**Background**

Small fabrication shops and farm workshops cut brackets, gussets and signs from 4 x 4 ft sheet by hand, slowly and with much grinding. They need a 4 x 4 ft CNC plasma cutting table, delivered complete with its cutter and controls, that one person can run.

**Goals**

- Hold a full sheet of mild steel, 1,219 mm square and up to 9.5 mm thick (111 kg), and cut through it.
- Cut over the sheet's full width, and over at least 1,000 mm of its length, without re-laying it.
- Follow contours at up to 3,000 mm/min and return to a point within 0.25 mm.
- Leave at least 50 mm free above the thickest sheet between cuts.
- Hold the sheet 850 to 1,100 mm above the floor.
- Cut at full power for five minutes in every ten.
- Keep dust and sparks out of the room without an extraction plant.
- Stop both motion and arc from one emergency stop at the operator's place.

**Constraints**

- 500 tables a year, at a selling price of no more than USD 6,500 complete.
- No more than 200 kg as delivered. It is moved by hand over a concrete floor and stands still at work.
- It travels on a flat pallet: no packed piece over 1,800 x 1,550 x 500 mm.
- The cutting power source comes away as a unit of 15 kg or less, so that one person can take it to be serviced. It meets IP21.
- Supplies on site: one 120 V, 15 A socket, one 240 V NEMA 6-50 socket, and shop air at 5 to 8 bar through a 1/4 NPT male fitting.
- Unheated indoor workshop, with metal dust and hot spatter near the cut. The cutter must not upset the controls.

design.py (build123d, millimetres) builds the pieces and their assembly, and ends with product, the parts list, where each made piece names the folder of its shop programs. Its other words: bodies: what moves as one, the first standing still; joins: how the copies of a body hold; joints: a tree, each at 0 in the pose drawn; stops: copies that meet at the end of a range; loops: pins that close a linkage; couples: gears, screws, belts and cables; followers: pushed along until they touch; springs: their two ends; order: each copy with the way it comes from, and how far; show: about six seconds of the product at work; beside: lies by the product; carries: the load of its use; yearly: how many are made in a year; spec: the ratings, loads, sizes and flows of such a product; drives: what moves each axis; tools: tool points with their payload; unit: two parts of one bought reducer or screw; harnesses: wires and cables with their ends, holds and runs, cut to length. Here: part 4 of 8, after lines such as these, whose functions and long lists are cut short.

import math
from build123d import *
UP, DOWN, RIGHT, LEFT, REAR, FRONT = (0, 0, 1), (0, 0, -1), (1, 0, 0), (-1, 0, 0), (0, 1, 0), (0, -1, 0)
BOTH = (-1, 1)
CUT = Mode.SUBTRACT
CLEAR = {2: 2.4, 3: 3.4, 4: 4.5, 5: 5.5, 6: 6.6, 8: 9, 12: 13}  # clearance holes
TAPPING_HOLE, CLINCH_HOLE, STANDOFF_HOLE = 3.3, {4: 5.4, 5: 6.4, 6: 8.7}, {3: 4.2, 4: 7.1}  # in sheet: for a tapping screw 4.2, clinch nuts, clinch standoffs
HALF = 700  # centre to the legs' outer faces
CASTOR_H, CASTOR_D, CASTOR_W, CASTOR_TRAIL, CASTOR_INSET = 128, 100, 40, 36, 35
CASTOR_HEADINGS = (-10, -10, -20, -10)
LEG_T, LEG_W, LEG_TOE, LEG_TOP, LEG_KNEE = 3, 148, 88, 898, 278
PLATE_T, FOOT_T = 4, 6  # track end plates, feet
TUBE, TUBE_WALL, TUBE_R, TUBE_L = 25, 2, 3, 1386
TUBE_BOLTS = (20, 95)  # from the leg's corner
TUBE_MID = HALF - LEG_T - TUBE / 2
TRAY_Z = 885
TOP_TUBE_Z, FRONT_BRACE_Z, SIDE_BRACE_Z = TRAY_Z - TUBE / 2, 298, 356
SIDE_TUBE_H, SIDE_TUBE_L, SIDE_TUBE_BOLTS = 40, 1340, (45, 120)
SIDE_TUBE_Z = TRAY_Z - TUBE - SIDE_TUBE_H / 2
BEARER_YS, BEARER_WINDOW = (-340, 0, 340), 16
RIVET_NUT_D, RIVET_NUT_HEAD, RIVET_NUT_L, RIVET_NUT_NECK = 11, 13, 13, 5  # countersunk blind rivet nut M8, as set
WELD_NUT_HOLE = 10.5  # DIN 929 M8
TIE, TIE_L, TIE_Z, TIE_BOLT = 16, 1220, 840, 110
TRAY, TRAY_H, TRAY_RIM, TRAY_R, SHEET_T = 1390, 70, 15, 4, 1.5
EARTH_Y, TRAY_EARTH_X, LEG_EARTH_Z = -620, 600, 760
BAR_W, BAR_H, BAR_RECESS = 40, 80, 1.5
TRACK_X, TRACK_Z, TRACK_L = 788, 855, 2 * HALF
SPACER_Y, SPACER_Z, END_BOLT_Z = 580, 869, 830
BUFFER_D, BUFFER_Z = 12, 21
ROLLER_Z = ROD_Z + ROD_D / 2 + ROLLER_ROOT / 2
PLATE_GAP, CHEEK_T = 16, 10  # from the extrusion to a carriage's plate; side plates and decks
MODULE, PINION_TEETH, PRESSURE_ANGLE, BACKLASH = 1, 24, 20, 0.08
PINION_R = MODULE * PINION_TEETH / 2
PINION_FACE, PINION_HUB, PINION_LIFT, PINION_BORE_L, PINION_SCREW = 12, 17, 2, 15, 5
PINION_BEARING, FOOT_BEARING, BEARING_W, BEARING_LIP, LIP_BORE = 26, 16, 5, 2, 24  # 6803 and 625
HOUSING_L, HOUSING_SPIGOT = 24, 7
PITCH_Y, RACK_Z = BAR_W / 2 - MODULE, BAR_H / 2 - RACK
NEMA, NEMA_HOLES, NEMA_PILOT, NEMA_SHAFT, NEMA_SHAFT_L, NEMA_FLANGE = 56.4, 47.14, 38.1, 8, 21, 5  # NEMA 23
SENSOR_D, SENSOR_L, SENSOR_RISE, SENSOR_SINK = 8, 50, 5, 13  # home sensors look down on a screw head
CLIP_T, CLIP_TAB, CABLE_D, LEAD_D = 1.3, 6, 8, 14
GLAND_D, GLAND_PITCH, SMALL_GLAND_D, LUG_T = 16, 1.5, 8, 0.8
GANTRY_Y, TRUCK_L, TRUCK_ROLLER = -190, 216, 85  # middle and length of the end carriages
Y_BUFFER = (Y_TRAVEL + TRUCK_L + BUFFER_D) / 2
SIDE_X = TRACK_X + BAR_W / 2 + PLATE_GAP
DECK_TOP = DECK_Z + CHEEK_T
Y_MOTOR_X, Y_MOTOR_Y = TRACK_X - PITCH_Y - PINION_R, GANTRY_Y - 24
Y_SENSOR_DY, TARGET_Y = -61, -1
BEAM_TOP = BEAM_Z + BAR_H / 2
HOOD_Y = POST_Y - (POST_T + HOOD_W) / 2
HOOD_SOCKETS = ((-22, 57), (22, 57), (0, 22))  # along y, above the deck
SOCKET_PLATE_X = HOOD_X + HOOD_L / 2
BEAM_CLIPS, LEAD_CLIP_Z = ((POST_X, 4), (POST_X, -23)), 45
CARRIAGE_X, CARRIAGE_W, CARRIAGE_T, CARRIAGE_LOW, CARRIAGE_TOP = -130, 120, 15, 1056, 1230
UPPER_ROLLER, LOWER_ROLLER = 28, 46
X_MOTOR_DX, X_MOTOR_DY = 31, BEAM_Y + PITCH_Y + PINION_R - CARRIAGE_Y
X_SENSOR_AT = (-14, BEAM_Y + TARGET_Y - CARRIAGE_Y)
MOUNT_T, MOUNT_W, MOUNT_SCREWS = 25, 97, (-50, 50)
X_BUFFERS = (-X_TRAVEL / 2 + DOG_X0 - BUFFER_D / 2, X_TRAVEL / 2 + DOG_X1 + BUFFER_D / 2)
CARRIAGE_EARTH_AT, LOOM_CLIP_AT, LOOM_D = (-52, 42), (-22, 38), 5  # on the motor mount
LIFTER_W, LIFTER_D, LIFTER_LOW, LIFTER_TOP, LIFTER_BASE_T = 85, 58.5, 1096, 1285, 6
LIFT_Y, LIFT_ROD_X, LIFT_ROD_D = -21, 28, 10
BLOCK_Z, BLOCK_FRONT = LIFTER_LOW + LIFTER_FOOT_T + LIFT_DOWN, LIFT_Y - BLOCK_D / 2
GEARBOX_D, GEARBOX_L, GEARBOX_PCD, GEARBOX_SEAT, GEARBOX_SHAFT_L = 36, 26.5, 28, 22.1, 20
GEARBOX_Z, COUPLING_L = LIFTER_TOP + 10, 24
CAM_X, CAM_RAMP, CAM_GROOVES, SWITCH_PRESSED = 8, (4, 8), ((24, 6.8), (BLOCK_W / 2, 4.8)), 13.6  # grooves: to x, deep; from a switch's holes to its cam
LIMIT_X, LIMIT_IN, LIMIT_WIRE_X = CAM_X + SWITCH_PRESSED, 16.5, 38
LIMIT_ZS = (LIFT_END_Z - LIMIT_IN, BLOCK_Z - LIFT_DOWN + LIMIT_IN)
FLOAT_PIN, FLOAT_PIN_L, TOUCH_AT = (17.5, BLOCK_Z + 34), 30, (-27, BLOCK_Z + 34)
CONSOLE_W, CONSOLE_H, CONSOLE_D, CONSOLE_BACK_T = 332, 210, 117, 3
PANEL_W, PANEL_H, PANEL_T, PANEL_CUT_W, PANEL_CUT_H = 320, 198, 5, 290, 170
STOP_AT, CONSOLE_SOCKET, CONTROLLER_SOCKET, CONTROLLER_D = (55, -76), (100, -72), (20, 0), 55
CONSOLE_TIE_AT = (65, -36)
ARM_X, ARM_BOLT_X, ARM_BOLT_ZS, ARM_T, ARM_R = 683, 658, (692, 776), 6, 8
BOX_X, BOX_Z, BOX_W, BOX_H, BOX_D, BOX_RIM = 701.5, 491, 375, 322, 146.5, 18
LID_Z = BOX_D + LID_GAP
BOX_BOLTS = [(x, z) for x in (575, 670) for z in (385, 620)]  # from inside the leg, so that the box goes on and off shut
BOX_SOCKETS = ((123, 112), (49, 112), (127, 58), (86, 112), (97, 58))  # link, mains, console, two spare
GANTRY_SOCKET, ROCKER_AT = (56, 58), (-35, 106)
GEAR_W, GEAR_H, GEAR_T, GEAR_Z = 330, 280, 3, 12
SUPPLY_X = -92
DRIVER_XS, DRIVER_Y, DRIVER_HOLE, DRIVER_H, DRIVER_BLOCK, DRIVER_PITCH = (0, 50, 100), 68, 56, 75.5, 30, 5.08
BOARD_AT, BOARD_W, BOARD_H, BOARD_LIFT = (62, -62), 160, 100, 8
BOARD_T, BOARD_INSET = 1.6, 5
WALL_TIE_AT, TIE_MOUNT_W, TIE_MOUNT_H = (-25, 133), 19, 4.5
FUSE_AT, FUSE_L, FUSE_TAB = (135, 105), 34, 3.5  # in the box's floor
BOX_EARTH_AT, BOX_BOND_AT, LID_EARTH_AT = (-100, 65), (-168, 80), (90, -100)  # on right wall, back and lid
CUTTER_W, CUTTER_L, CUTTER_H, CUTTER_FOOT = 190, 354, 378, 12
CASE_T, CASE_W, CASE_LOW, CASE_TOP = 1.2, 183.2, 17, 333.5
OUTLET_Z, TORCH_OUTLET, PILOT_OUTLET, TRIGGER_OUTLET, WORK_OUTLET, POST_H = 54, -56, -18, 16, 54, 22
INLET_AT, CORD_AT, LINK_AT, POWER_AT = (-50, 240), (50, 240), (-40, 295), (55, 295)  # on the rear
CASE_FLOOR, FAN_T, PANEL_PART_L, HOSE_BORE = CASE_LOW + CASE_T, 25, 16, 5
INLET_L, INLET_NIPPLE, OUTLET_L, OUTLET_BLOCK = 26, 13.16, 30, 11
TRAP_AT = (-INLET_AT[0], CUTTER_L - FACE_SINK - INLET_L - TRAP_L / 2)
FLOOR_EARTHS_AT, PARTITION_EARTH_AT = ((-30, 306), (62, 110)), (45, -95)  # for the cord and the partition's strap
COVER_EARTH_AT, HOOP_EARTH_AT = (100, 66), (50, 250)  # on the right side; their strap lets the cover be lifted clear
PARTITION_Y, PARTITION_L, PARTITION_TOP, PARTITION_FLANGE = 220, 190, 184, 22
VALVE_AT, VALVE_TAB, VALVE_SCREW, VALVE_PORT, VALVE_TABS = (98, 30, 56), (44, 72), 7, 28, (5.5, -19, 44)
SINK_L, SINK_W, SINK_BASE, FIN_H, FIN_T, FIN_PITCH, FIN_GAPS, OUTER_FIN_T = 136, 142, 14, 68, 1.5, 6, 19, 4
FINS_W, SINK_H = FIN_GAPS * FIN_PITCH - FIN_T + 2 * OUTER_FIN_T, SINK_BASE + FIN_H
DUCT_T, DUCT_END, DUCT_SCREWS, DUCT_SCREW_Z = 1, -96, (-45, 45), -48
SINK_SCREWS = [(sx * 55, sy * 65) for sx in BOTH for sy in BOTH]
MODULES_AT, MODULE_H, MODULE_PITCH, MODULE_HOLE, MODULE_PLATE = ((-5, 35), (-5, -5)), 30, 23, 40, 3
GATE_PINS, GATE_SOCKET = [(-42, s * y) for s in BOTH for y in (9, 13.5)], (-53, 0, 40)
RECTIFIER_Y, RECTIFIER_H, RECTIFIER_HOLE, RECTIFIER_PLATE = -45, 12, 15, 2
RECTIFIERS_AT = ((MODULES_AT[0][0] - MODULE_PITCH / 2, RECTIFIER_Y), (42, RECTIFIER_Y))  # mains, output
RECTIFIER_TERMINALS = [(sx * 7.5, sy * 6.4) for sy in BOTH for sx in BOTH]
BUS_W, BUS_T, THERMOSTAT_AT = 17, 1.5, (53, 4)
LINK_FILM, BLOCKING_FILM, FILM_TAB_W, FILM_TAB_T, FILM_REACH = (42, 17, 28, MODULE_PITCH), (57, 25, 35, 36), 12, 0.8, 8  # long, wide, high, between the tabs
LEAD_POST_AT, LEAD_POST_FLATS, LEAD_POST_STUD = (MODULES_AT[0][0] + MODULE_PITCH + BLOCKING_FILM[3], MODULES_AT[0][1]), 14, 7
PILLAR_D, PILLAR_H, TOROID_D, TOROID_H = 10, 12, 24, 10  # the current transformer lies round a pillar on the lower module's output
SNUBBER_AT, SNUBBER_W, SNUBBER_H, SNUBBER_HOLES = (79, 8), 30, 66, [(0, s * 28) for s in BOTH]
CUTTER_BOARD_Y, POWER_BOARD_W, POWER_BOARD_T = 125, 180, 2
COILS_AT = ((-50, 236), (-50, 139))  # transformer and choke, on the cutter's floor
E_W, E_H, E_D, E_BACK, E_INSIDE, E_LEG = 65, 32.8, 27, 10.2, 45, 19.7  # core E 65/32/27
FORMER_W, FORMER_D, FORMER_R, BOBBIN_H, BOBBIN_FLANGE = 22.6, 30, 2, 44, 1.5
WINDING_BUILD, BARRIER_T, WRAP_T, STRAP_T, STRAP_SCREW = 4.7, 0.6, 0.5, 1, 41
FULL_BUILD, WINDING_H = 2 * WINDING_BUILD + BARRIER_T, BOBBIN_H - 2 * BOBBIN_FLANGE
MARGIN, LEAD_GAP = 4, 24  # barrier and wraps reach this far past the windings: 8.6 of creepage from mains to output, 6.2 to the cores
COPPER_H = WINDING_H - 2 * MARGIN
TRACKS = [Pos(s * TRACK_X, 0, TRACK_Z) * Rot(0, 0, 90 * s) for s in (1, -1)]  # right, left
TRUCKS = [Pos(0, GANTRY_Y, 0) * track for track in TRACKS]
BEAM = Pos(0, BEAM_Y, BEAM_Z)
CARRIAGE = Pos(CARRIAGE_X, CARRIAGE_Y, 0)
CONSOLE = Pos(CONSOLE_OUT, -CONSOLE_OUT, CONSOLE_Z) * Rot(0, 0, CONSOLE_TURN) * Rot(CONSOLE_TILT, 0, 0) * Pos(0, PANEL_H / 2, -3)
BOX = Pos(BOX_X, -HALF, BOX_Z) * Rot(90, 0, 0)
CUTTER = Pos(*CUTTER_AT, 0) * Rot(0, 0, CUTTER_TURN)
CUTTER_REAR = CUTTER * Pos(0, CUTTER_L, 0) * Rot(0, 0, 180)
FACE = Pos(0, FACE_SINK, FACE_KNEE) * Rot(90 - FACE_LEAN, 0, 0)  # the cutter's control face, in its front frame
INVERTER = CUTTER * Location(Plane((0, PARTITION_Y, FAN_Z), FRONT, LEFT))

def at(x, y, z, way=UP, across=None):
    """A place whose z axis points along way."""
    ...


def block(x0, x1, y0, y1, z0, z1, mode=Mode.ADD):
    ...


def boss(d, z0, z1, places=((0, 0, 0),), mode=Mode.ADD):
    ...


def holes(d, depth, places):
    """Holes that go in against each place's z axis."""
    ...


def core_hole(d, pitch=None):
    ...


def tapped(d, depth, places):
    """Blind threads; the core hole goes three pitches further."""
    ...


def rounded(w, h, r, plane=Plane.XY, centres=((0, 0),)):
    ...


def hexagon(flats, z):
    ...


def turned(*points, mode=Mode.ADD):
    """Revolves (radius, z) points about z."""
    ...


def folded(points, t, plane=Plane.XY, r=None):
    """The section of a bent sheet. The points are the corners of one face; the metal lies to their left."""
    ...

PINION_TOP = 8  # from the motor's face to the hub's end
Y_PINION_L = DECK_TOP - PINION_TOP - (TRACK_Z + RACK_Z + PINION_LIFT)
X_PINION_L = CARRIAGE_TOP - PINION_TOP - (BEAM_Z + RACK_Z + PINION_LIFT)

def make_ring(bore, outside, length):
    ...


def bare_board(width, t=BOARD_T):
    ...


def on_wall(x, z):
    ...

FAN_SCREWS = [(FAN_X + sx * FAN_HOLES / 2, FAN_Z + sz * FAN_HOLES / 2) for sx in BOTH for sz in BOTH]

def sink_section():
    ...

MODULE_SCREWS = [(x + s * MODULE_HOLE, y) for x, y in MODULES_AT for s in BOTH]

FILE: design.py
RECTIFIER_SCREWS = [(x + s * RECTIFIER_HOLE, y) for x, y in RECTIFIERS_AT for s in BOTH]


def duct_screws(lift):
    return [at(x, s * (FINS_W / 2 + lift), DUCT_SCREW_Z, (0, s, 0)) for s in BOTH for x in DUCT_SCREWS]


def make_heat_sink():
    with BuildPart() as sink:
        extrude(sink_section(), SINK_L / 2, both=True)
        holes(6, 10.5, MODULE_SCREWS)
        holes(core_hole(6), 12.5, MODULE_SCREWS)
        tapped(4, 8, SINK_SCREWS + RECTIFIER_SCREWS + [THERMOSTAT_AT])
        tapped(5, LEAD_POST_STUD + 2, [LEAD_POST_AT])
        holes(4, OUTER_FIN_T, duct_screws(0))
    return sink.part


def make_air_duct():
    """Closes the fins' tips and reaches back to the fan; the trap's bowl and its drain slide into the two slots."""
    half, deep = FINS_W / 2 + DUCT_T, -SINK_H - 2 * DUCT_T
    with BuildPart() as duct:
        extrude(folded([(-half, -0.5), (-half, deep), (half, deep), (half, -0.5)], DUCT_T, Plane.YZ.offset(DUCT_END)), SINK_L / 2 - DUCT_END, dir=RIGHT)
        block(-SINK_L / 2 - 0.5, SINK_L, -SINK_W, SINK_W, -SINK_BASE - 0.5, 0, CUT)
        holes(CLEAR[4], DUCT_T, duct_screws(DUCT_T))
        for s, wide in ((1, 28), (-1, 10)):
            reach = PARTITION_Y - TRAP_AT[1] - DUCT_END + wide / 2
            extrude(rounded(2 * reach, wide, wide / 2 - 1, Plane.XZ, [(DUCT_END, -TRAP_AT[0])]), half, dir=(0, s, 0), mode=CUT)
    return duct.part


def make_transistor_module():
    """Half bridge in the 34 mm case; its terminals along x are plus, minus and the output."""
    with BuildPart() as module:
        extrude(rounded(94, 34, 3), MODULE_PLATE)
        extrude(rounded(92, 33, 3), MODULE_H - 7)
        with GridLocations(MODULE_PITCH, 0, 3, 1):
            Box(14, 18, MODULE_H, align=(Align.CENTER, Align.CENTER, Align.MIN))
        extrude(rounded(26, 13, 6, Plane.XY.offset(MODULE_PLATE), [(s * (MODULE_HOLE + 6.5), 0) for s in BOTH]), MODULE_H, mode=CUT)
        with Locations(*GATE_PINS):
            Box(2.8, 0.5, MODULE_H, align=(Align.CENTER, Align.CENTER, Align.MIN))
        boss(6.4, 0, MODULE_PLATE, [(s * MODULE_HOLE, 0) for s in BOTH], CUT)
        holes(5, 10, [(k * MODULE_PITCH, 0, MODULE_H) for k in (-1, 0, 1)])
    return module.part


def make_gate_driver():
    """Soldered onto a module's four pins, in whose frame it is drawn."""
    with BuildPart() as driver:
        extrude(rounded(24, 33, 2, Plane.XY.offset(GATE_SOCKET[2]), [(GATE_SOCKET[0] + 5, 0)]), MODULE_H - 7 - GATE_SOCKET[2])
        with Locations(*GATE_PINS):
            Box(2.9, 0.6, 2 * MODULE_H + 1, mode=CUT)
    return driver.part


def make_rectifier():
    """Bridge in the SOT-227 case."""
    with BuildPart() as bridge:
        extrude(rounded(38, 25, 4), RECTIFIER_H - 3)
        extrude(rounded(8, 8, 1, centres=RECTIFIER_TERMINALS), RECTIFIER_H)
        extrude(rounded(16, 8, 3.9, Plane.XY.offset(RECTIFIER_PLATE), [(s * (RECTIFIER_HOLE + 4), 0) for s in BOTH]), RECTIFIER_H, mode=CUT)
        boss(4.3, 0, RECTIFIER_PLATE, [(s * RECTIFIER_HOLE, 0) for s in BOTH], CUT)
        holes(4, 6, [(x, y, RECTIFIER_H) for x, y in RECTIFIER_TERMINALS])
    return bridge.part


def make_bus_bar():
    """Joins like terminals of both modules to the mains rectifier; either foot hole is used."""
    tap_x, tap_y = RECTIFIER_TERMINALS[-1]
    step, foot = MODULES_AT[1][1] - 21, RECTIFIER_Y + tap_y
    with BuildPart() as bar:
        extrude(folded([(foot - 5, RECTIFIER_H), (step, RECTIFIER_H), (step, MODULE_H), (MODULES_AT[0][1] + 6, MODULE_H)], BUS_T, Plane.YZ), BUS_W / 2, both=True)
        holes(CLEAR[5], BUS_T, [(0, y, MODULE_H + BUS_T) for _, y in MODULES_AT])
        holes(CLEAR[4], BUS_T, [(s * (MODULE_PITCH / 2 - tap_x), foot, RECTIFIER_H + BUS_T) for s in BOTH])
    return bar.part


def make_film_capacitor(length, width, height, pitch):
    """Its two tabs lie on z = 0 with their holes on the x axis, its body toward +y."""
    tabs = [(s * pitch / 2, 0) for s in BOTH]
    with BuildPart() as capacitor:
        extrude(rounded(length, width, 1.5, Plane.XY.offset(2), [(0, FILM_REACH + width / 2)]), height)
        for x, _ in tabs:
            extrude(folded([(-FILM_TAB_W / 2, 0), (FILM_REACH + width / 2, 0), (FILM_REACH + width / 2, 4)], FILM_TAB_T, Plane.YZ.offset(x)), FILM_TAB_W / 2, both=True)
        boss(CLEAR[5], 0, FILM_TAB_T, tabs, CUT)
    return capacitor.part


def make_lead_post():
    """An insulator as high as the modules, where the blocking capacitor meets the primary's lead."""
    with BuildPart() as post:
        extrude(hexagon(LEAD_POST_FLATS, 0), MODULE_H)
        boss(5, -LEAD_POST_STUD, 0)
        holes(5, 10, [(0, 0, MODULE_H)])
    return post.part


def make_terminal_pillar():
    return make_ring(CLEAR[5], PILLAR_D, PILLAR_H)


def make_thermostat():
    with BuildPart() as thermostat:
        extrude(hexagon(16, 0), 4)
        boss(15, 4, 12)
        boss(4, -6, 0)
        with Locations((0, 0, 16)), GridLocations(0, 10, 1, 2):
            Box(4.8, 0.5, 8)
    return thermostat.part


def make_e_core():
    with BuildPart() as core:
        block(-E_W / 2, E_W / 2, -E_D / 2, E_D / 2, 0, E_H)
        chamfer(core.edges().filter_by(Axis.Y).group_by(Axis.Z)[0], 1)
        for s in BOTH:
            block(s * E_LEG / 2, s * E_INSIDE / 2, -E_D, E_D, E_BACK, E_H, CUT)
    return core.part


def coil_section(build, z=0):
    return rounded(FORMER_W + 2 * build, FORMER_D + 2 * build, FORMER_R + build, Plane.XY.offset(z))


def make_bobbin():
    """The leads come out through the gap in the upper flange."""
    with BuildPart() as bobbin:
        extrude(coil_section(0), BOBBIN_H)
        for z in (0, BOBBIN_H - BOBBIN_FLANGE):
            extrude(coil_section(FULL_BUILD + 0.7, z), BOBBIN_FLANGE)
        block(-LEAD_GAP / 2, LEAD_GAP / 2, FORMER_D / 2, FORMER_D, BOBBIN_H - BOBBIN_FLANGE, BOBBIN_H, CUT)
        Box(E_LEG + 0.5, E_D + 0.6, 2 * BOBBIN_H, mode=CUT)
    return bobbin.part


def winding(inner, outer, high=WINDING_H):
    """The room that it fills, between these builds over the former."""
    with BuildPart() as coil:
        extrude(coil_section(outer), high)
        extrude(coil_section(inner), BOBBIN_H, mode=CUT)
    return coil.part

def make_primary_winding():
    return winding(0, WINDING_BUILD, COPPER_H)


def make_winding_barrier():
    return winding(WINDING_BUILD, WINDING_BUILD + BARRIER_T)


def make_secondary_winding():
    return winding(WINDING_BUILD + BARRIER_T, FULL_BUILD, COPPER_H)


def margin(inner, build=WINDING_BUILD):
    """Tape that keeps the end turns off the flange. Over its first wraps it is cut away for the sleeved leads."""
    with BuildPart() as tape:
        add(winding(inner, inner + build, MARGIN))
        block(-LEAD_GAP / 2, LEAD_GAP / 2, FORMER_D / 2 + inner + 0.5, FORMER_D, 0, MARGIN, CUT)
    return tape.part


def make_primary_margin():
    return margin(0)


def make_secondary_margin():
    return margin(WINDING_BUILD + BARRIER_T)


def make_choke_winding():
    return winding(0, FULL_BUILD, COPPER_H)


def make_choke_margin():
    return margin(0, FULL_BUILD)


def make_coil_wrap():
    """Covers a coil from flange to flange, between its outer turns and the core's legs."""
    return winding(FULL_BUILD, FULL_BUILD + WRAP_T)


def make_core_strap():
    """Drawn down over a pair of cores."""
    side = [(E_W / 2 + 0.3, 2 * E_H), (E_W / 2 + 0.3, 0), (STRAP_SCREW + 6, 0)]
    with BuildPart() as strap:
        extrude(folded([(-x, z) for x, z in side[::-1]] + side, STRAP_T, Plane.XZ), E_D / 2 - 2, both=True)
        boss(CLEAR[4], 0, STRAP_T, [(s * STRAP_SCREW, 0) for s in BOTH], CUT)
    return strap.part


def make_power_board():
    return bare_board(POWER_BOARD_W, POWER_BOARD_T)


def make_snubber_board():
    with BuildPart() as board:
        extrude(rounded(SNUBBER_W, SNUBBER_H, 2), BOARD_T)
        boss(3.2, 0, BOARD_T, SNUBBER_HOLES, CUT)
    return board.part


def make_interface_board():
    return bare_board(BOARD_W)


# ---------------------------------------------------------------- bought units, to their data sheets

STEPPER_HOLE = 5.1  # screw hole: thread's diameter (NEMA 8 to 17, tapped) or through hole (23, 34)
STEPPER_DEEP = 5  # depth of the screw hole
STEPPER_PH = 1.6  # centring boss's height
STEPPER_FLAT = 7.5  # from the flat, or the keyway's floor, to the shaft's far side; equal to D if round
STEPPER_CUT = 8  # width of the flat or keyway
STEPPER_CL = 15  # length of the flat or keyway from the shaft's end
STEPPER_REAR = 14  # rear end cap's thickness
STEPPER_CH = 4  # chamfer of the four corners
STEPPER_HEAD = 4.8  # room cut in the corners for screw heads, radius; 0 if the holes are tapped
STEPPER_WIRE = 1.5  # lead's outer diameter


def stepper_body(top, tall):
    """A length of the body behind the flange, with room for the screw heads."""
    with BuildPart() as block:
        with Locations((0, 0, top - tall / 2)):
            Box(NEMA, NEMA, tall)
        chamfer(block.edges().filter_by(Axis.Z), STEPPER_CH)
        for a in (45, 135, 225, 315):
            with Locations(Location((0, 0, 0), (0, 0, a)) * Location((NEMA_HOLES * 0.7071, 0, top - tall / 2))):
                Cylinder(STEPPER_HEAD, tall, mode=Mode.SUBTRACT)
                Box(NEMA, 2 * STEPPER_HEAD, tall, align=(Align.MIN, Align.CENTER, Align.CENTER), mode=Mode.SUBTRACT)
    return block.part


def make_stepper_caps(length):
    with BuildPart() as caps:
        with Locations((0, 0, -NEMA_FLANGE / 2)):
            Box(NEMA, NEMA, NEMA_FLANGE)
        chamfer(caps.edges().filter_by(Axis.Z), STEPPER_CH)
        with Locations((0, 0, STEPPER_PH / 2)):
            Cylinder(NEMA_PILOT / 2, STEPPER_PH)
        with Locations((0, 0, STEPPER_PH)):
            Hole(NEMA_SHAFT / 2 + 0.1, STEPPER_PH + NEMA_FLANGE - 1)
            CounterBoreHole(NEMA_SHAFT / 2 + 0.1, NEMA_SHAFT * 0.9, 0.6, STEPPER_PH + 1)  # shallow recess in front of the bearing
        with Locations(*[(x, y, 0) for x in (-NEMA_HOLES / 2, NEMA_HOLES / 2) for y in (-NEMA_HOLES / 2, NEMA_HOLES / 2)]):
            Hole(STEPPER_HOLE / 2, STEPPER_DEEP)
        add(stepper_body(STEPPER_REAR - length, STEPPER_REAR))
        with Locations((0, -NEMA / 2, STEPPER_REAR * 0.6 - length)):
            Box(4 * STEPPER_WIRE + 1.5, 4, STEPPER_WIRE + 1.5, mode=Mode.SUBTRACT)  # where the leads come out
    return caps.part


def make_stepper_stator(length):
    return stepper_body(-NEMA_FLANGE, length - NEMA_FLANGE - STEPPER_REAR)


def make_stepper_shaft():
    low = 1.2 - NEMA_FLANGE
    with BuildPart() as shaft:
        with Locations((0, 0, (NEMA_SHAFT_L + low) / 2)):
            Cylinder(NEMA_SHAFT / 2, NEMA_SHAFT_L - low)
        chamfer(shaft.edges().group_by(Axis.Z)[-1], 0.06 * NEMA_SHAFT)
        with Locations((0, STEPPER_FLAT - NEMA_SHAFT / 2, NEMA_SHAFT_L - STEPPER_CL / 2)):
            Box(STEPPER_CUT, NEMA_SHAFT, STEPPER_CL, align=(Align.CENTER, Align.MIN, Align.CENTER), mode=Mode.SUBTRACT)
    return shaft.part


def make_stepper_leads(length):
    with BuildPart() as leads:
        with Locations(*[Location((k * STEPPER_WIRE * 1.05, -NEMA / 2 - 5, STEPPER_REAR * 0.6 - length), (90, 0, 0)) for k in (-1.5, -0.5, 0.5, 1.5)]):
            Cylinder(STEPPER_WIRE / 2, 14)
    return leads.part


GEARMOTOR_MOTOR = 35.8  # motor diameter
GEARMOTOR_CAN = 57  # motor length behind it
GEARMOTOR_SHAFT = 8  # shaft diameter
GEARMOTOR_FLAT = 7  # shaft thickness at the flat
GEARMOTOR_CUT = 15  # length of the flat
GEARMOTOR_BOSS = 22  # centring boss diameter
GEARMOTOR_BH = 2.5  # centring boss height
GEARMOTOR_N = 4  # tapped holes
GEARMOTOR_MS = 3  # thread of the holes
GEARMOTOR_DEEP = 7  # depth of the holes


def make_gearmotor_gearbox():
    with BuildPart() as box:
        with Locations((0, 0, -GEARBOX_L / 2)):
            Cylinder(GEARBOX_D / 2, GEARBOX_L)
        chamfer(box.edges(), 0.4)
        with BuildSketch(Plane.XY.offset(-GEARMOTOR_DEEP - 1), Plane.XY.offset(2 - GEARBOX_L)):
            Circle(GEARBOX_D / 2)
            Circle(GEARBOX_D / 2 - 0.4, mode=Mode.SUBTRACT)
        extrude(amount=0.5, mode=Mode.SUBTRACT)  # joints of front cover, ring gear and motor flange
        with Locations((0, 0, GEARMOTOR_BH / 2)):
            Cylinder(GEARMOTOR_BOSS / 2, GEARMOTOR_BH)
        with PolarLocations(GEARBOX_PCD / 2, GEARMOTOR_N, 45):
            Cylinder(GEARMOTOR_MS / 2, 2 * GEARMOTOR_DEEP, mode=Mode.SUBTRACT)
        Cylinder(GEARMOTOR_SHAFT / 2 + 0.1, 2 * GEARMOTOR_DEEP, mode=Mode.SUBTRACT)
    return box.part


def make_gearmotor_motor():
    end = -GEARBOX_L - GEARMOTOR_CAN
    with BuildPart() as motor:
        with Locations((0, 0, end + GEARMOTOR_CAN / 2)):
            Cylinder(GEARMOTOR_MOTOR / 2, GEARMOTOR_CAN)
        fillet(motor.edges().group_by(Axis.Z)[0], GEARMOTOR_MOTOR * 0.03)
        with Locations((0, 0, end + GEARMOTOR_CAN * 0.45)):
            Cylinder(GEARMOTOR_MOTOR / 2 + 0.08, GEARMOTOR_CAN * 0.6)  # flux ring rolled round the can
        with Locations((0, 0, end - 1)):
            Cylinder(GEARMOTOR_MOTOR * 0.16, 2)  # rear bearing
        with Locations((GEARMOTOR_MOTOR * 0.33, 0, end - 2.5), (-GEARMOTOR_MOTOR * 0.33, 0, end - 2.5)):
            Box(0.5, GEARMOTOR_MOTOR * 0.09, 7)  # terminals
    return motor.part


def make_gearmotor_shaft():
    with BuildPart() as shaft:
        with Locations((0, 0, (GEARBOX_SHAFT_L - GEARMOTOR_DEEP) / 2)):
            Cylinder(GEARMOTOR_SHAFT / 2, GEARBOX_SHAFT_L + GEARMOTOR_DEEP)
        chamfer(shaft.edges().group_by(Axis.Z)[-1], 0.4)
        with Locations((GEARMOTOR_FLAT, 0, GEARBOX_SHAFT_L - GEARMOTOR_CUT / 2)):
            Box(GEARMOTOR_SHAFT, GEARMOTOR_SHAFT, GEARMOTOR_CUT, mode=Mode.SUBTRACT)  # the flat
    return shaft.part


MICRO_L = 19.8  # case length
MICRO_H = 10.2  # case height
MICRO_T = 6.4  # case thickness
MICRO_BELOW = 2.9  # mounting holes above the case's foot
MICRO_PITCH = 9.5  # between the mounting holes
MICRO_HOLE = 2.35  # mounting hole
MICRO_PX = -2.5  # plunger from the middle, along x
MICRO_PD = 2  # plunger diameter
MICRO_TX = [-8, 0.8, 8]  # terminals along x
MICRO_TERM_W = 3.2  # terminal width
MICRO_TERM_L = 6.4  # terminal length
MICRO_TERM_T = 0.5  # terminal thickness
MICRO_EYE = 1.6  # hole in the terminal, 0 for none
MICRO_HX = -8.6  # lever's hinge along x
MICRO_HY = 7.6  # lever's hinge above the mounting holes
MICRO_REACH = 16  # lever's length from its hinge
MICRO_LIFT = 12.5  # lever's slope at rest
MICRO_WIDE = 3.6  # lever width
MICRO_ROLLER = 4.8  # roller diameter
MICRO_RISE = 3.4  # roller's axis above the lever
MICRO_HINGE = Pos(MICRO_HX, MICRO_HY, MICRO_T / 2)
MICRO_SWING = MICRO_LIFT + math.degrees(math.atan2(MICRO_RISE, MICRO_REACH) - math.asin((SWITCH_PRESSED - MICRO_ROLLER / 2 - MICRO_HY) / math.hypot(MICRO_RISE, MICRO_REACH)))


def make_micro_case():
    top = MICRO_H - MICRO_BELOW
    with BuildPart() as case:
        with Locations((0, top - MICRO_H / 2, MICRO_T / 2)):
            Box(MICRO_L, MICRO_H, MICRO_T)
        chamfer(case.edges().filter_by(Axis.Z), 0.4)
        with Locations((-MICRO_PITCH / 2, 0, MICRO_T / 2), (MICRO_PITCH / 2, 0, MICRO_T / 2)):
            Cylinder(MICRO_HOLE / 2, MICRO_T, mode=Mode.SUBTRACT)
        with Locations((MICRO_PX, top - 1.4, MICRO_T / 2)):
            Box(MICRO_PD + 0.9, 2.8, MICRO_PD + 0.1, mode=Mode.SUBTRACT)  # the plunger's guide
        with Locations((MICRO_HX, MICRO_HY, MICRO_T / 2)):
            Cylinder(0.65, MICRO_WIDE + 0.2, mode=Mode.SUBTRACT)  # groove for the lever's hinge
        with BuildSketch(Plane.XY.offset(MICRO_T - 1.2)):
            with Locations((0, top - MICRO_H / 2)):
                Rectangle(MICRO_L, MICRO_H)
                Rectangle(MICRO_L - 0.4, MICRO_H - 0.4, mode=Mode.SUBTRACT)
        extrude(amount=0.15, mode=Mode.SUBTRACT)  # joint of case and cover
    return case.part


def make_micro_lever():
    under = (MICRO_PX - MICRO_HX) * math.tan(math.radians(MICRO_LIFT)) + MICRO_HY  # the lever's height over the plunger
    foot = MICRO_H - MICRO_BELOW - 1
    with BuildPart() as lever:
        with Locations(Location((MICRO_HX, MICRO_HY, MICRO_T / 2), (0, 0, MICRO_LIFT))):
            Cylinder(0.6, MICRO_WIDE)  # rolled end, the hinge
            with Locations((MICRO_REACH / 2, 0, 0)):
                Box(MICRO_REACH, 0.3, MICRO_WIDE)
            if MICRO_ROLLER:
                with Locations((MICRO_REACH, MICRO_RISE / 2 + 0.3, MICRO_WIDE / 2 - 0.15), (MICRO_REACH, MICRO_RISE / 2 + 0.3, 0.15 - MICRO_WIDE / 2)):
                    Box(2, MICRO_RISE + 0.9, 0.3)  # ears
                with Locations((MICRO_REACH, MICRO_RISE, 0)):
                    Cylinder(MICRO_ROLLER / 2, MICRO_WIDE - 0.6)
                    Cylinder(0.6, MICRO_WIDE + 0.4)
        with Locations(Location((MICRO_PX, (under - 0.1 + foot) / 2, MICRO_T / 2), (90, 0, 0))):
            Cylinder(MICRO_PD / 2, under - 0.1 - foot)  # the plunger, which follows the lever
    return lever.part


def make_micro_terminals():
    with BuildPart() as tabs:
        with Locations(*[(x, -MICRO_BELOW - MICRO_TERM_L / 2, MICRO_T / 2) for x in MICRO_TX]):
            Box(MICRO_TERM_T, MICRO_TERM_L, MICRO_TERM_W)
        if MICRO_EYE:
            with Locations(*[Location((x, -MICRO_BELOW - MICRO_TERM_L + 2.2, MICRO_T / 2), (0, 90, 0)) for x in MICRO_TX]):
                Cylinder(MICRO_EYE / 2, 2, mode=Mode.SUBTRACT)
    return tabs.part


ESTOP_D = 16  # threaded body in the hole
ESTOP_COLLAR = 20  # collar diameter
ESTOP_COLLAR_H = 5  # collar height
ESTOP_HEAD = 30  # mushroom head diameter
ESTOP_HEAD_H = 14  # head height
ESTOP_RISE = 27  # head's top above the panel, without a key
ESTOP_TRAVEL = 4  # travel to the latch
ESTOP_PANEL = 2  # panel thickness that it is drawn for
ESTOP_MAX_PANEL = 3.5  # thickest panel
ESTOP_NUT = 20  # fixing ring diameter
ESTOP_NUT_H = 4  # fixing ring height
ESTOP_DEEP = 28  # depth behind the panel's front, without solder tabs
ESTOP_BLOCK_W = 8.8  # width of one contact block
ESTOP_BLOCK_L = 17.8  # length of the contact blocks
ESTOP_BLOCKS = 2  # contact blocks side by side
ESTOP_TERM_W = 2.8  # solder tab's width (0: screw terminals)
ESTOP_TERM_T = 0.5  # solder tab's thickness
ESTOP_TERM_L = 6  # solder tab's length
ESTOP_TERM_PITCH = 13.3  # between the two tabs of a block


def make_estop_body():
    with BuildPart() as body:
        Cylinder(ESTOP_COLLAR / 2, ESTOP_COLLAR_H, align=(Align.CENTER, Align.CENTER, Align.MIN))
        fillet(body.edges().group_by(Axis.Z)[-1], 1.2)
        Cylinder(ESTOP_D / 2, ESTOP_MAX_PANEL + ESTOP_NUT_H + 2, rotation=(180, 0, 0), align=(Align.CENTER, Align.CENTER, Align.MIN))
        with Locations((0, 0, ESTOP_COLLAR_H)):
            Cylinder(0.41 * ESTOP_D + 0.15, 2 * ESTOP_TRAVEL + 2, mode=Mode.SUBTRACT)  # the head's stem slides here
    return body.part


def make_estop_head():
    with BuildPart() as head:
        with Locations((0, 0, ESTOP_RISE - ESTOP_HEAD_H / 2)):
            Cylinder(ESTOP_HEAD / 2, ESTOP_HEAD_H)
        fillet(head.edges().group_by(Axis.Z)[-1], 0.5 * ESTOP_HEAD_H)
        fillet(head.edges().group_by(Axis.Z)[0], 1.5)
        with Locations((0, 0, ESTOP_COLLAR_H - 0.8)):
            Cylinder(0.41 * ESTOP_D, ESTOP_RISE - ESTOP_COLLAR_H - 2, align=(Align.CENTER, Align.CENTER, Align.MIN))
        with BuildSketch(Plane.XY.offset(ESTOP_RISE)):  # arrows that show the way to turn
            for a in (0, 120, 240):
                SlotArc(CenterArc((0, 0), 0.19 * ESTOP_HEAD, a, 60), 0.035 * ESTOP_HEAD)
                with Locations(Location((0.19 * ESTOP_HEAD * math.cos(math.radians(a)), 0.19 * ESTOP_HEAD * math.sin(math.radians(a)), 0), (0, 0, a + 30))):
                    RegularPolygon(0.07 * ESTOP_HEAD, 3)
        extrude(amount=-0.7, mode=Mode.SUBTRACT)
    return head.part


def make_estop_nut():
    with BuildPart() as nut:
        with Locations((0, 0, -ESTOP_PANEL - ESTOP_NUT_H / 2)):
            Cylinder(ESTOP_NUT / 2, ESTOP_NUT_H)
            with PolarLocations(ESTOP_NUT / 2, 12):
                Cylinder(0.05 * ESTOP_NUT, ESTOP_NUT_H, mode=Mode.SUBTRACT)
            Cylinder(ESTOP_D / 2, ESTOP_NUT_H, mode=Mode.SUBTRACT)
    return nut.part


def make_estop_contacts():
    top = -ESTOP_MAX_PANEL - ESTOP_NUT_H - 2
    with BuildPart() as contacts:
        with Locations((0, 0, top - 3)):
            Box(ESTOP_COLLAR, ESTOP_COLLAR, 6)  # coupling on the body's end
        fillet(contacts.edges().filter_by(Axis.Z), 2)
        with Locations((0, 0, (top - 6 - ESTOP_DEEP) / 2)):
            with GridLocations(ESTOP_BLOCK_W, 0, ESTOP_BLOCKS, 1):
                Box(ESTOP_BLOCK_W - 0.3, ESTOP_BLOCK_L, ESTOP_DEEP + top - 6)
        with Locations((0, 0, -ESTOP_DEEP - ESTOP_TERM_L / 2)):
            with GridLocations(ESTOP_BLOCK_W, ESTOP_TERM_PITCH, ESTOP_BLOCKS, 2):
                Box(ESTOP_TERM_W, ESTOP_TERM_T, ESTOP_TERM_L)
    return contacts.part


PSU_L = 215  # length
PSU_W = 115  # width
PSU_H = 30  # height
PSU_HOLES = [[-75.0, -25.0], [-75.0, 25.0], [75.0, -25.0], [75.0, 25.0]]  # threaded holes in the base, x and y
PSU_THREAD = 4  # their thread
PSU_SCREW_IN = 4  # how deep a screw may enter the base
PSU_ENDS = 9  # screw terminals
PSU_PITCH = 9.5  # terminals, centre to centre
PSU_STEP = 17  # length of the terminals' end
PSU_VENTS = [14, 12]  # ventilation holes along and across
PSU_VENT_X = 26.5  # middle of the ventilation holes
PSU_FAN = [60]  # fan diameter; none if it cools by itself


def make_psu_supply():
    edge = PSU_L / 2 - PSU_STEP  # the cover ends here, the terminals begin
    side = -PSU_W / 2 + 3 + PSU_ENDS * PSU_PITCH / 2  # middle of the terminals
    low = Align.CENTER, Align.CENTER, Align.MIN
    with BuildPart() as supply:
        with Locations((-PSU_STEP / 2, 0, 0)):
            Box(PSU_L - PSU_STEP, PSU_W, PSU_H, align=low)
        Box(PSU_L, PSU_W, 1.5, align=low)
        with Locations((edge + PSU_STEP / 2 - 1, side, 0)):
            Box(PSU_STEP - 2, PSU_ENDS * PSU_PITCH + 1.5, PSU_H - 13, align=low)
        with Locations(*[(edge + PSU_STEP / 2 - 1, side + (k - PSU_ENDS / 2) * PSU_PITCH, 0) for k in range(PSU_ENDS + 1)]):
            Box(PSU_STEP - 2, 1.5, PSU_H - 5, align=low)
        with Locations(*[(edge + PSU_STEP / 2, side + (k + 0.5 - PSU_ENDS / 2) * PSU_PITCH, PSU_H - 13) for k in range(PSU_ENDS)]):
            Cylinder(PSU_PITCH * 0.35, 2.5, align=low)  # terminal screws
        with Locations(*[(edge + PSU_STEP / 2, side + (k + 0.5 - PSU_ENDS / 2) * PSU_PITCH, PSU_H - 10.5) for k in range(PSU_ENDS)]):
            Box(PSU_PITCH * 0.6, 1, 1.6, mode=Mode.SUBTRACT)
        with Locations(Location((edge, PSU_W / 2 - 5, PSU_H / 2), (0, 90, 0))):
            Cylinder(2.5, 4, align=low)  # trims the output voltage
        with Locations((PSU_VENT_X, 0, PSU_H)):
            with GridLocations(8, 8, *PSU_VENTS):
                Box(4.5, 4.5, 2, mode=Mode.SUBTRACT)
        for fan in PSU_FAN:
            with BuildSketch(Plane.XY.offset(PSU_H)):
                with Locations((-PSU_L / 2 + fan / 2 + 8, 0)):
                    for r in (1, 0.78, 0.56):
                        Circle(r * fan / 2)
                        Circle(r * fan / 2 - 4, mode=Mode.SUBTRACT)
                    Rectangle(fan, 3, mode=Mode.SUBTRACT)
                    Rectangle(3, fan, mode=Mode.SUBTRACT)
            extrude(amount=-1, mode=Mode.SUBTRACT)
        with Locations(*[(x, y, 0) for x, y in PSU_HOLES]):
            Cylinder(PSU_THREAD / 2, PSU_SCREW_IN, align=low, mode=Mode.SUBTRACT)
    return supply.part


def make_psu_terminal_cover():
    edge = PSU_L / 2 - PSU_STEP
    with BuildPart() as cover:
        with Locations((edge + 0.3, -PSU_W / 2 + 3 + PSU_ENDS * PSU_PITCH / 2, PSU_H - 0.5)):
            Box(PSU_STEP - 0.3, PSU_ENDS * PSU_PITCH + 1.5, 1.2, align=(Align.MIN, Align.CENTER, Align.MAX))
        with Locations((PSU_L / 2, -PSU_W / 2 + 3 + PSU_ENDS * PSU_PITCH / 2, PSU_H - 0.5)):
            Box(1.2, PSU_ENDS * PSU_PITCH + 1.5, 7, align=(Align.MAX, Align.CENTER, Align.MAX))
    return cover.part


def make_home_sensor():
    """The sensing face on z = 0, the cable's outlet above."""
    with BuildPart() as sensor:
        turned((0, 0), (3.6, 0), (4, 0.4), (4, SENSOR_L - 6), (3, SENSOR_L - 6), (2.2, SENSOR_L), (0, SENSOR_L))
    return sensor.part


def make_cable_clip(d, screw=5):
    """The screw on the origin; the cable runs along y."""
    r = d / 2 + CLIP_T
    with BuildPart() as clip:
        with BuildSketch(Plane.XZ):
            with Locations((-r - CLIP_TAB, r)):
                Circle(r)
            with Locations((-r - CLIP_TAB, 0)):
                Rectangle(r + 2 * CLIP_TAB, 2 * CLIP_T, align=(Align.MIN, Align.MIN))
            with Locations((-r - CLIP_TAB, r)):
                Circle(d / 2, mode=CUT)
        extrude(amount=5, both=True)
        Hole(screw / 2 + 0.15)
    return clip.part


# ---------------------------------------------------------------- fasteners

def make_screw(standard):
    """By its name, such as "ISO7380 M8x40"; the head bears on z = 0."""
    kind, size = standard.split()
    d, length = map(float, size.lstrip("M").split("x"))
    with BuildPart() as screw:
        if kind == "TAPPING":
            turned((0, -length), (0.4, -length), (d / 2, 0.8 * d - length), (d / 2, 0), (4, 0), (4, 2), (2.6, 3.4), (0, 3.4))
            for w, h in ((4, 0.9), (0.9, 4)):
                block(-w / 2, w / 2, -h / 2, h / 2, 1.6, 3.4, CUT)
        else:
            lead = min(0.12 * d, 0.6)
            turned((0, -length), (d / 2 - lead, -length), (d / 2, lead - length), (d / 2, 0), (0, 0))
            top, key = 0, {2: 1.5, 3: 2, 4: 2.5, 5: 3, 6: 4, 8: 5}[d]
            if kind == "ISO4762":
                top, key = d, {2: 1.5, 3: 2.5, 4: 3, 5: 4, 6: 5, 8: 6}[d]
                boss({2: 3.8, 3: 5.5, 4: 7, 5: 8.5, 6: 10, 8: 13}[d], 0, top)
            elif kind == "ISO7380":
                top, r = 0.55 * d, {3: 5.7, 4: 7.6, 5: 9.5, 6: 10.5, 8: 14}[d] / 2
                with BuildSketch(Plane.XZ):
                    with BuildLine():
                        Polyline((0.4 * r, top), (0, top), (0, 0), (r, 0), (r, 0.15 * top))
                        ThreePointArc((r, 0.15 * top), (0.76 * r, 0.64 * top), (0.4 * r, top))
                    make_face()
                revolve(axis=Axis.Z)
            elif kind == "ISO10642":
                turned((0, 0), (1.12 * d, 0), (d / 2, -0.62 * d), (0, -0.62 * d))
            else:
                key = d / 2
            extrude(hexagon(key, top), -0.4 * d, mode=CUT)
    return screw.part


def make_nut(d, flats, high, insert=0):
    """A hexagon nut, with the collar of a nylon insert if it has one."""
    with BuildPart() as nut:
        extrude(hexagon(flats, 0), high)
        if insert:
            turned((0, high), (0.47 * flats, high), (0.4 * flats, high + insert), (0, high + insert))
        Hole(d / 2)
    return nut.part


def make_weld_stud():
    """ISO 13918 PT, M6 x 16"""
    with BuildPart() as stud:
        turned((0, 0), (3.75, 0), (3.75, 1), (3, 1), (3, 15.5), (2.5, 16), (0, 16))
    return stud.part


def make_rivet_nut():
    """Flush with z = 0; its neck is folded to a collar behind the tube's wall."""
    r, head, collar = RIVET_NUT_D / 2, RIVET_NUT_HEAD / 2, 7.4
    with BuildPart() as nut:
        turned((4.5, 0), (head, 0), (r, r - head), (r, -TUBE_WALL), (collar, -TUBE_WALL), (collar, -TUBE_WALL - 2), (r, -TUBE_WALL - 2),
               (r, -RIVET_NUT_L), (4, -RIVET_NUT_L), (4, -RIVET_NUT_NECK), (4.5, -RIVET_NUT_NECK))
    return nut.part


def make_weld_nut():
    """DIN 929 M8; its pilot finds the hole."""
    with BuildPart() as nut:
        extrude(hexagon(14, 0), 6.5)
        boss(WELD_NUT_HOLE - 0.1, -0.9, 0)
        Hole(4)
    return nut.part


def make_clinch_nut(d):
    shank, (body, high) = CLINCH_HOLE[d] / 2, {4: (7.9, 2), 5: (8.7, 2), 6: (11, 4)}[d]
    with BuildPart() as nut:
        turned((d / 2, -0.9), (shank, -0.9), (shank, 0), (body / 2, 0), (body / 2, high), (d / 2, high))
    return nut.part


# ---------------------------------------------------------------- where every copy stands

CORNERS = [(1, -1), (-1, 1), (-1, -1), (1, 1)]  # front right, rear left, front left, rear right
CASTORS = [Pos(sx * (HALF - CASTOR_INSET), sy * (HALF - CASTOR_INSET), CASTOR_H) * Rot(0, 0, a) for (sx, sy), a in zip(CORNERS, CASTOR_HEADINGS)]
RACKS = [bar * Pos(0, PITCH_Y, RACK_Z) for bar in TRACKS + [BEAM]]
ROLL = math.degrees(1 / PINION_R)  # degrees of a pinion for each mm
FLIP = Rot(180, 0, 0)


def behind(places, grip):
    """The places of the nuts on bolts that clamp this thickness."""
    return [p * Pos(0, 0, -grip) * FLIP for p in places]


def within(frame, places):
    return [frame * (p if isinstance(p, Location) else Pos(*p)) for p in places]


def leg_front(corner, inset, z, lift=0):
    return at(corner[0] * (HALF - inset), corner[1] * (HALF + lift), z, (0, corner[1], 0))


def leg_side(corner, inset, z):
    return at(corner[0] * HALF, corner[1] * (HALF - inset), z, (corner[0], 0, 0))


def meshed(rack, along, heading):
    """A pinion rolled to this point of its rack, its set screw within half a tooth of the heading."""
    tooth = 360 / PINION_TEETH
    return rack * Pos(along, PINION_R, PINION_LIFT) * Rot(0, 0, heading + (tooth / 2 - along * ROLL) % tooth - tooth / 2)


def axles(side):
    """The upper (1) or lower (-1) roller axles on their plates' inner faces: four on the trucks, two on the carriage."""
    frames = [(truck, TRUCK_ROLLER) for truck in TRUCKS] + [(BEAM * Pos(CARRIAGE_X, 0, 0), UPPER_ROLLER if side > 0 else LOWER_ROLLER)]
    return [frame * at(s * x, -BAR_W / 2 - PLATE_GAP, side * ROLLER_Z, REAR) for frame, x in frames for s in BOTH]


plate_bolts = [leg_front(c, TUBE_BOLTS[0], TOP_TUBE_Z, PLATE_T) for c in CORNERS]
top_bolts = plate_bolts + [leg_front(c, TUBE_BOLTS[1], TOP_TUBE_Z) for c in CORNERS] + [leg_side(c, b, SIDE_TUBE_Z) for b in SIDE_TUBE_BOLTS for c in CORNERS]
braces = [Rot(0, 0, a) * Pos(0, -TUBE_MID, z) for z, turns in ((FRONT_BRACE_Z, (0, 180)), (SIDE_BRACE_Z, (-90, 90))) for a in turns]
brace_bolts = [brace * at(s * (HALF - b), -TUBE / 2 - LEG_T, 0, FRONT) for brace in braces for s in BOTH for b in TUBE_BOLTS]
end_bolts = [leg_front(c, TUBE_BOLTS[0], END_BOLT_Z, PLATE_T) for c in CORNERS]
tie_bolts = [leg_front(c, TIE_BOLT, TIE_Z) for c in CORNERS]
bearer_bolts = [Pos(s * TUBE_MID, y, TRAY_Z - TUBE + TUBE_WALL) for s in BOTH for y in BEARER_YS]
top_tubes = [Rot(0, 0, a) * Pos(0, -TUBE_MID, TOP_TUBE_Z) for a in (0, 180)]
side_tubes = [Rot(0, 0, a) * Pos(0, -TUBE_MID, SIDE_TUBE_Z) for a in (-90, 90)]
arm_bolts = [at(ARM_BOLT_X, -HALF - ARM_T, z, FRONT) for z in ARM_BOLT_ZS]
box_bolts = [at(x, LEG_T - HALF, z, REAR) for x, z in BOX_BOLTS]
end_plates = [at(sx * TRACK_X, sy * (HALF + PLATE_T / 2) + sx * PLATE_T / 2, TRACK_Z, (0, -sx, 0), (sx, 0, 0)) for sx, sy in CORNERS]
track_stops = [t * at(s * Y_BUFFER, BAR_RECESS - BAR_W / 2, z, FRONT) for t in TRACKS for s in BOTH for z in (-BUFFER_Z, BUFFER_Z)]
beam_stops = [BEAM * at(x, BAR_RECESS - BAR_W / 2, -BUFFER_Z, FRONT) for x in X_BUFFERS]
all_axles = axles(1)[:4] + axles(-1)[:4] + axles(1)[4:] + axles(-1)[4:]
wipers = [frame * at(0, -BAR_W / 2 - PLATE_GAP, side * ROLLER_Z, REAR) for frame in TRUCKS + [BEAM * Pos(CARRIAGE_X, 0, 0)] for side in BOTH]
earth_studs = [at(HALF - LEG_T, EARTH_Y, LEG_EARTH_Z, LEFT), BOX * at(BOX_W / 2 - SHEET_T, *BOX_EARTH_AT, LEFT), BOX * at(*BOX_BOND_AT, 0, DOWN),
               BOX * at(*LID_EARTH_AT, LID_Z, DOWN), at(TRAY_EARTH_X, EARTH_Y, TRAY_Z, DOWN),
               *within(CUTTER * Pos(0, 0, CASE_FLOOR), FLOOR_EARTHS_AT), CUTTER * at(CASE_W / 2, *COVER_EARTH_AT, LEFT), CUTTER * at(CASE_W / 2 - CASE_T, *HOOP_EARTH_AT, LEFT),
               INVERTER * at(*PARTITION_EARTH_AT, 0, DOWN)]  # leg, box inside and outside, lid, tray; the cutter's floor, cover, hoop and partition
earth_lugs = [within(stud, [(0, 0, 2.6 + k * LUG_T) for k in range(n)]) for stud, n in zip(earth_studs, (2, 4, 1, 1, 1, 1, 1, 1, 1, 1))]
y_pinions = [meshed(RACKS[0], Y_MOTOR_Y, 180), meshed(RACKS[1], -Y_MOTOR_Y, 0)]
x_pinion = meshed(RACKS[2], CARRIAGE_X + X_MOTOR_DX, 0)
y_motors = [Pos(s * Y_MOTOR_X, Y_MOTOR_Y, DECK_TOP) for s in (1, -1)]
x_motor = CARRIAGE * Pos(X_MOTOR_DX, X_MOTOR_DY, CARRIAGE_TOP)
steppers = [m * Rot(0, 0, a) * FLIP for m, a in zip(y_motors + [x_motor], (-90, 90, -90))]
shafts = [p * Pos(0, 0, length + PINION_TOP) * Rot(0, 0, 90) * FLIP for p, length in zip(y_pinions + [x_pinion], (Y_PINION_L, Y_PINION_L, X_PINION_L))]
pinion_bearings = [m * Pos(0, 0, BEARING_LIP - CHEEK_T - HOUSING_L) for m in y_motors] + [x_motor * Pos(0, 0, BEARING_LIP - MOUNT_T)]
sensors = [Pos(s * (TRACK_X - TARGET_Y), GANTRY_Y + Y_SENSOR_DY, TRACK_Z + BAR_H / 2 + SENSOR_RISE) for s in (1, -1)] + [CARRIAGE * Pos(*X_SENSOR_AT, BEAM_TOP + SENSOR_RISE)]
beam_clips = within(BEAM, [at(x, BAR_W / 2, z, REAR, DOWN) for x, z in BEAM_CLIPS])
lead_clip = at(SIDE_X + CHEEK_T / 2, GANTRY_Y + TRUCK_L / 2, TRACK_Z + LEAD_CLIP_Z, REAR, LEFT) * Rot(0, 0, -25)
loom_clip, carriage_earth = within(CARRIAGE * Pos(0, 0, CARRIAGE_TOP), [LOOM_CLIP_AT, CARRIAGE_EARTH_AT])
socket_plate = Pos(SOCKET_PLATE_X, HOOD_Y, DECK_TOP)
hood_sockets = within(socket_plate, [at(0, y, z, RIGHT) for y, z in HOOD_SOCKETS])
box_sockets = within(BOX, [at(BOX_W / 2, y, z, RIGHT) for y, z in BOX_SOCKETS + (GANTRY_SOCKET,)])
console_socket = CONSOLE * at(*CONSOLE_SOCKET, -CONSOLE_D, DOWN)
stop_button = CONSOLE * at(CONSOLE_W / 2, *STOP_AT, RIGHT)
stop_tabs = stop_button * at(0, 0, -ESTOP_DEEP - ESTOP_TERM_L, DOWN)
box_rocker = BOX * at(BOX_W / 2, *ROCKER_AT, RIGHT)
fuse_holder = BOX * at(FUSE_AT[0], -BOX_H / 2, FUSE_AT[1], FRONT)
lift_axis = CARRIAGE * Pos(0, LIFT_Y, 0)
touch_switch = CARRIAGE * at(TOUCH_AT[0], BLOCK_FRONT, TOUCH_AT[1], FRONT)
switches = [touch_switch, *within(CARRIAGE, [at(LIMIT_X, -LIFTER_BASE_T, LIMIT_ZS[0], FRONT, UP), at(LIMIT_X, -LIFTER_BASE_T - MICRO_T, LIMIT_ZS[1], REAR, DOWN)])]  # touch, top, bottom
gear_motor = lift_axis * Pos(0, 0, GEARBOX_Z) * Rot(0, 0, -90) * FLIP
keys = CONSOLE * Pos(0, 0, PANEL_T)
gear = BOX * Pos(0, 0, GEAR_Z + GEAR_T)
supply = gear * Pos(SUPPLY_X, 0, GEAR_T) * Rot(0, 0, -90)
tie_rail = gear * Pos(DRIVER_XS[1], DRIVER_Y)
tie_mount = BOX * at(BOX_W / 2 - SHEET_T, *WALL_TIE_AT, LEFT, UP)
console_tie = CONSOLE * Pos(*CONSOLE_TIE_AT, CONSOLE_BACK_T - CONSOLE_D)
controls = CUTTER * FACE
torch_outlet, pilot_outlet, trigger_outlet, work_outlet = within(CUTTER, [on_wall(x, OUTLET_Z) for x in (TORCH_OUTLET, PILOT_OUTLET, TRIGGER_OUTLET, WORK_OUTLET)])
air_inlet, cord_gland, link_socket, cutter_rocker = within(CUTTER_REAR, [on_wall(*p) for p in (INLET_AT, CORD_AT, LINK_AT, POWER_AT)])
cutter_cover = CUTTER * Pos(0, CUTTER_L / 2, CASE_TOP)

fan_screws = within(CUTTER_REAR, [on_wall(x, z) for x, z in FAN_SCREWS])
trap = air_inlet * at(0, 0, -INLET_L, DOWN, LEFT)
air_valve = INVERTER * at(*VALVE_AT, RIGHT)
modules, rectifiers = within(INVERTER, MODULES_AT), within(INVERTER, RECTIFIERS_AT)
module_lugs = [within(m * Pos(0, 0, MODULE_H + BUS_T + FILM_TAB_T), [(-MODULE_PITCH, 0), (0, 0)]) for m in modules]  # plus and minus, on the film capacitors' tabs
upper_output, lower_output = [m * Pos(MODULE_PITCH, 0, MODULE_H) for m in modules]
primary_lugs = [INVERTER * Pos(*LEAD_POST_AT, MODULE_H + FILM_TAB_T), lower_output * Pos(0, 0, PILLAR_H)]
rectifier_lugs = [within(r * Pos(0, 0, RECTIFIER_H), RECTIFIER_TERMINALS) for r in rectifiers]  # lower rear and front, upper rear and front
board_feet = [(INVERTER * Pos(0, CUTTER_BOARD_Y), POWER_BOARD_W), (INVERTER * at(0, CUTTER_BOARD_Y, SHEET_T, DOWN, LEFT), BOARD_W)]
coils = [CUTTER * Pos(x, y, CASE_FLOOR) * Rot(0, 0, 90) for x, y in COILS_AT]
windings = [coil * Pos(0, 0, E_BACK + BOBBIN_FLANGE) for coil in coils]
margins = [within(coil, [(0, 0, 0), (0, 0, WINDING_H - MARGIN)]) for coil in windings]

PLACES = {
    # Stand
    "Right leg": [Rot(0, 0, a) * Pos(HALF, -HALF, CASTOR_H) for a in (0, 180)],
    "Left leg": [Rot(0, 0, a) * Pos(-HALF, -HALF, CASTOR_H) for a in (0, 180)],
    "Foot plate": [Pos(c.position) * Rot(0, 0, a) for c, a in zip(CASTORS, (90, 270, 0, 180))],
    "Weld nut": behind(end_bolts, PLATE_T + LEG_T) + behind(arm_bolts, ARM_T + LEG_T) + behind(box_bolts, SHEET_T + LEG_T),
    "Castor head": CASTORS,
    "Castor fork": CASTORS,
    "Castor wheel": [c * at(CASTOR_TRAIL, 0, CASTOR_D / 2 - CASTOR_H, REAR) for c in CASTORS],
    "Castor nut": [c * Pos(0, 0, FOOT_T) for c in CASTORS],
    "Frame tube": braces,
    "Brace sleeve": behind(brace_bolts, LEG_T + TUBE_WALL),
    "Top tube": top_tubes,
    "Side tube": side_tubes,
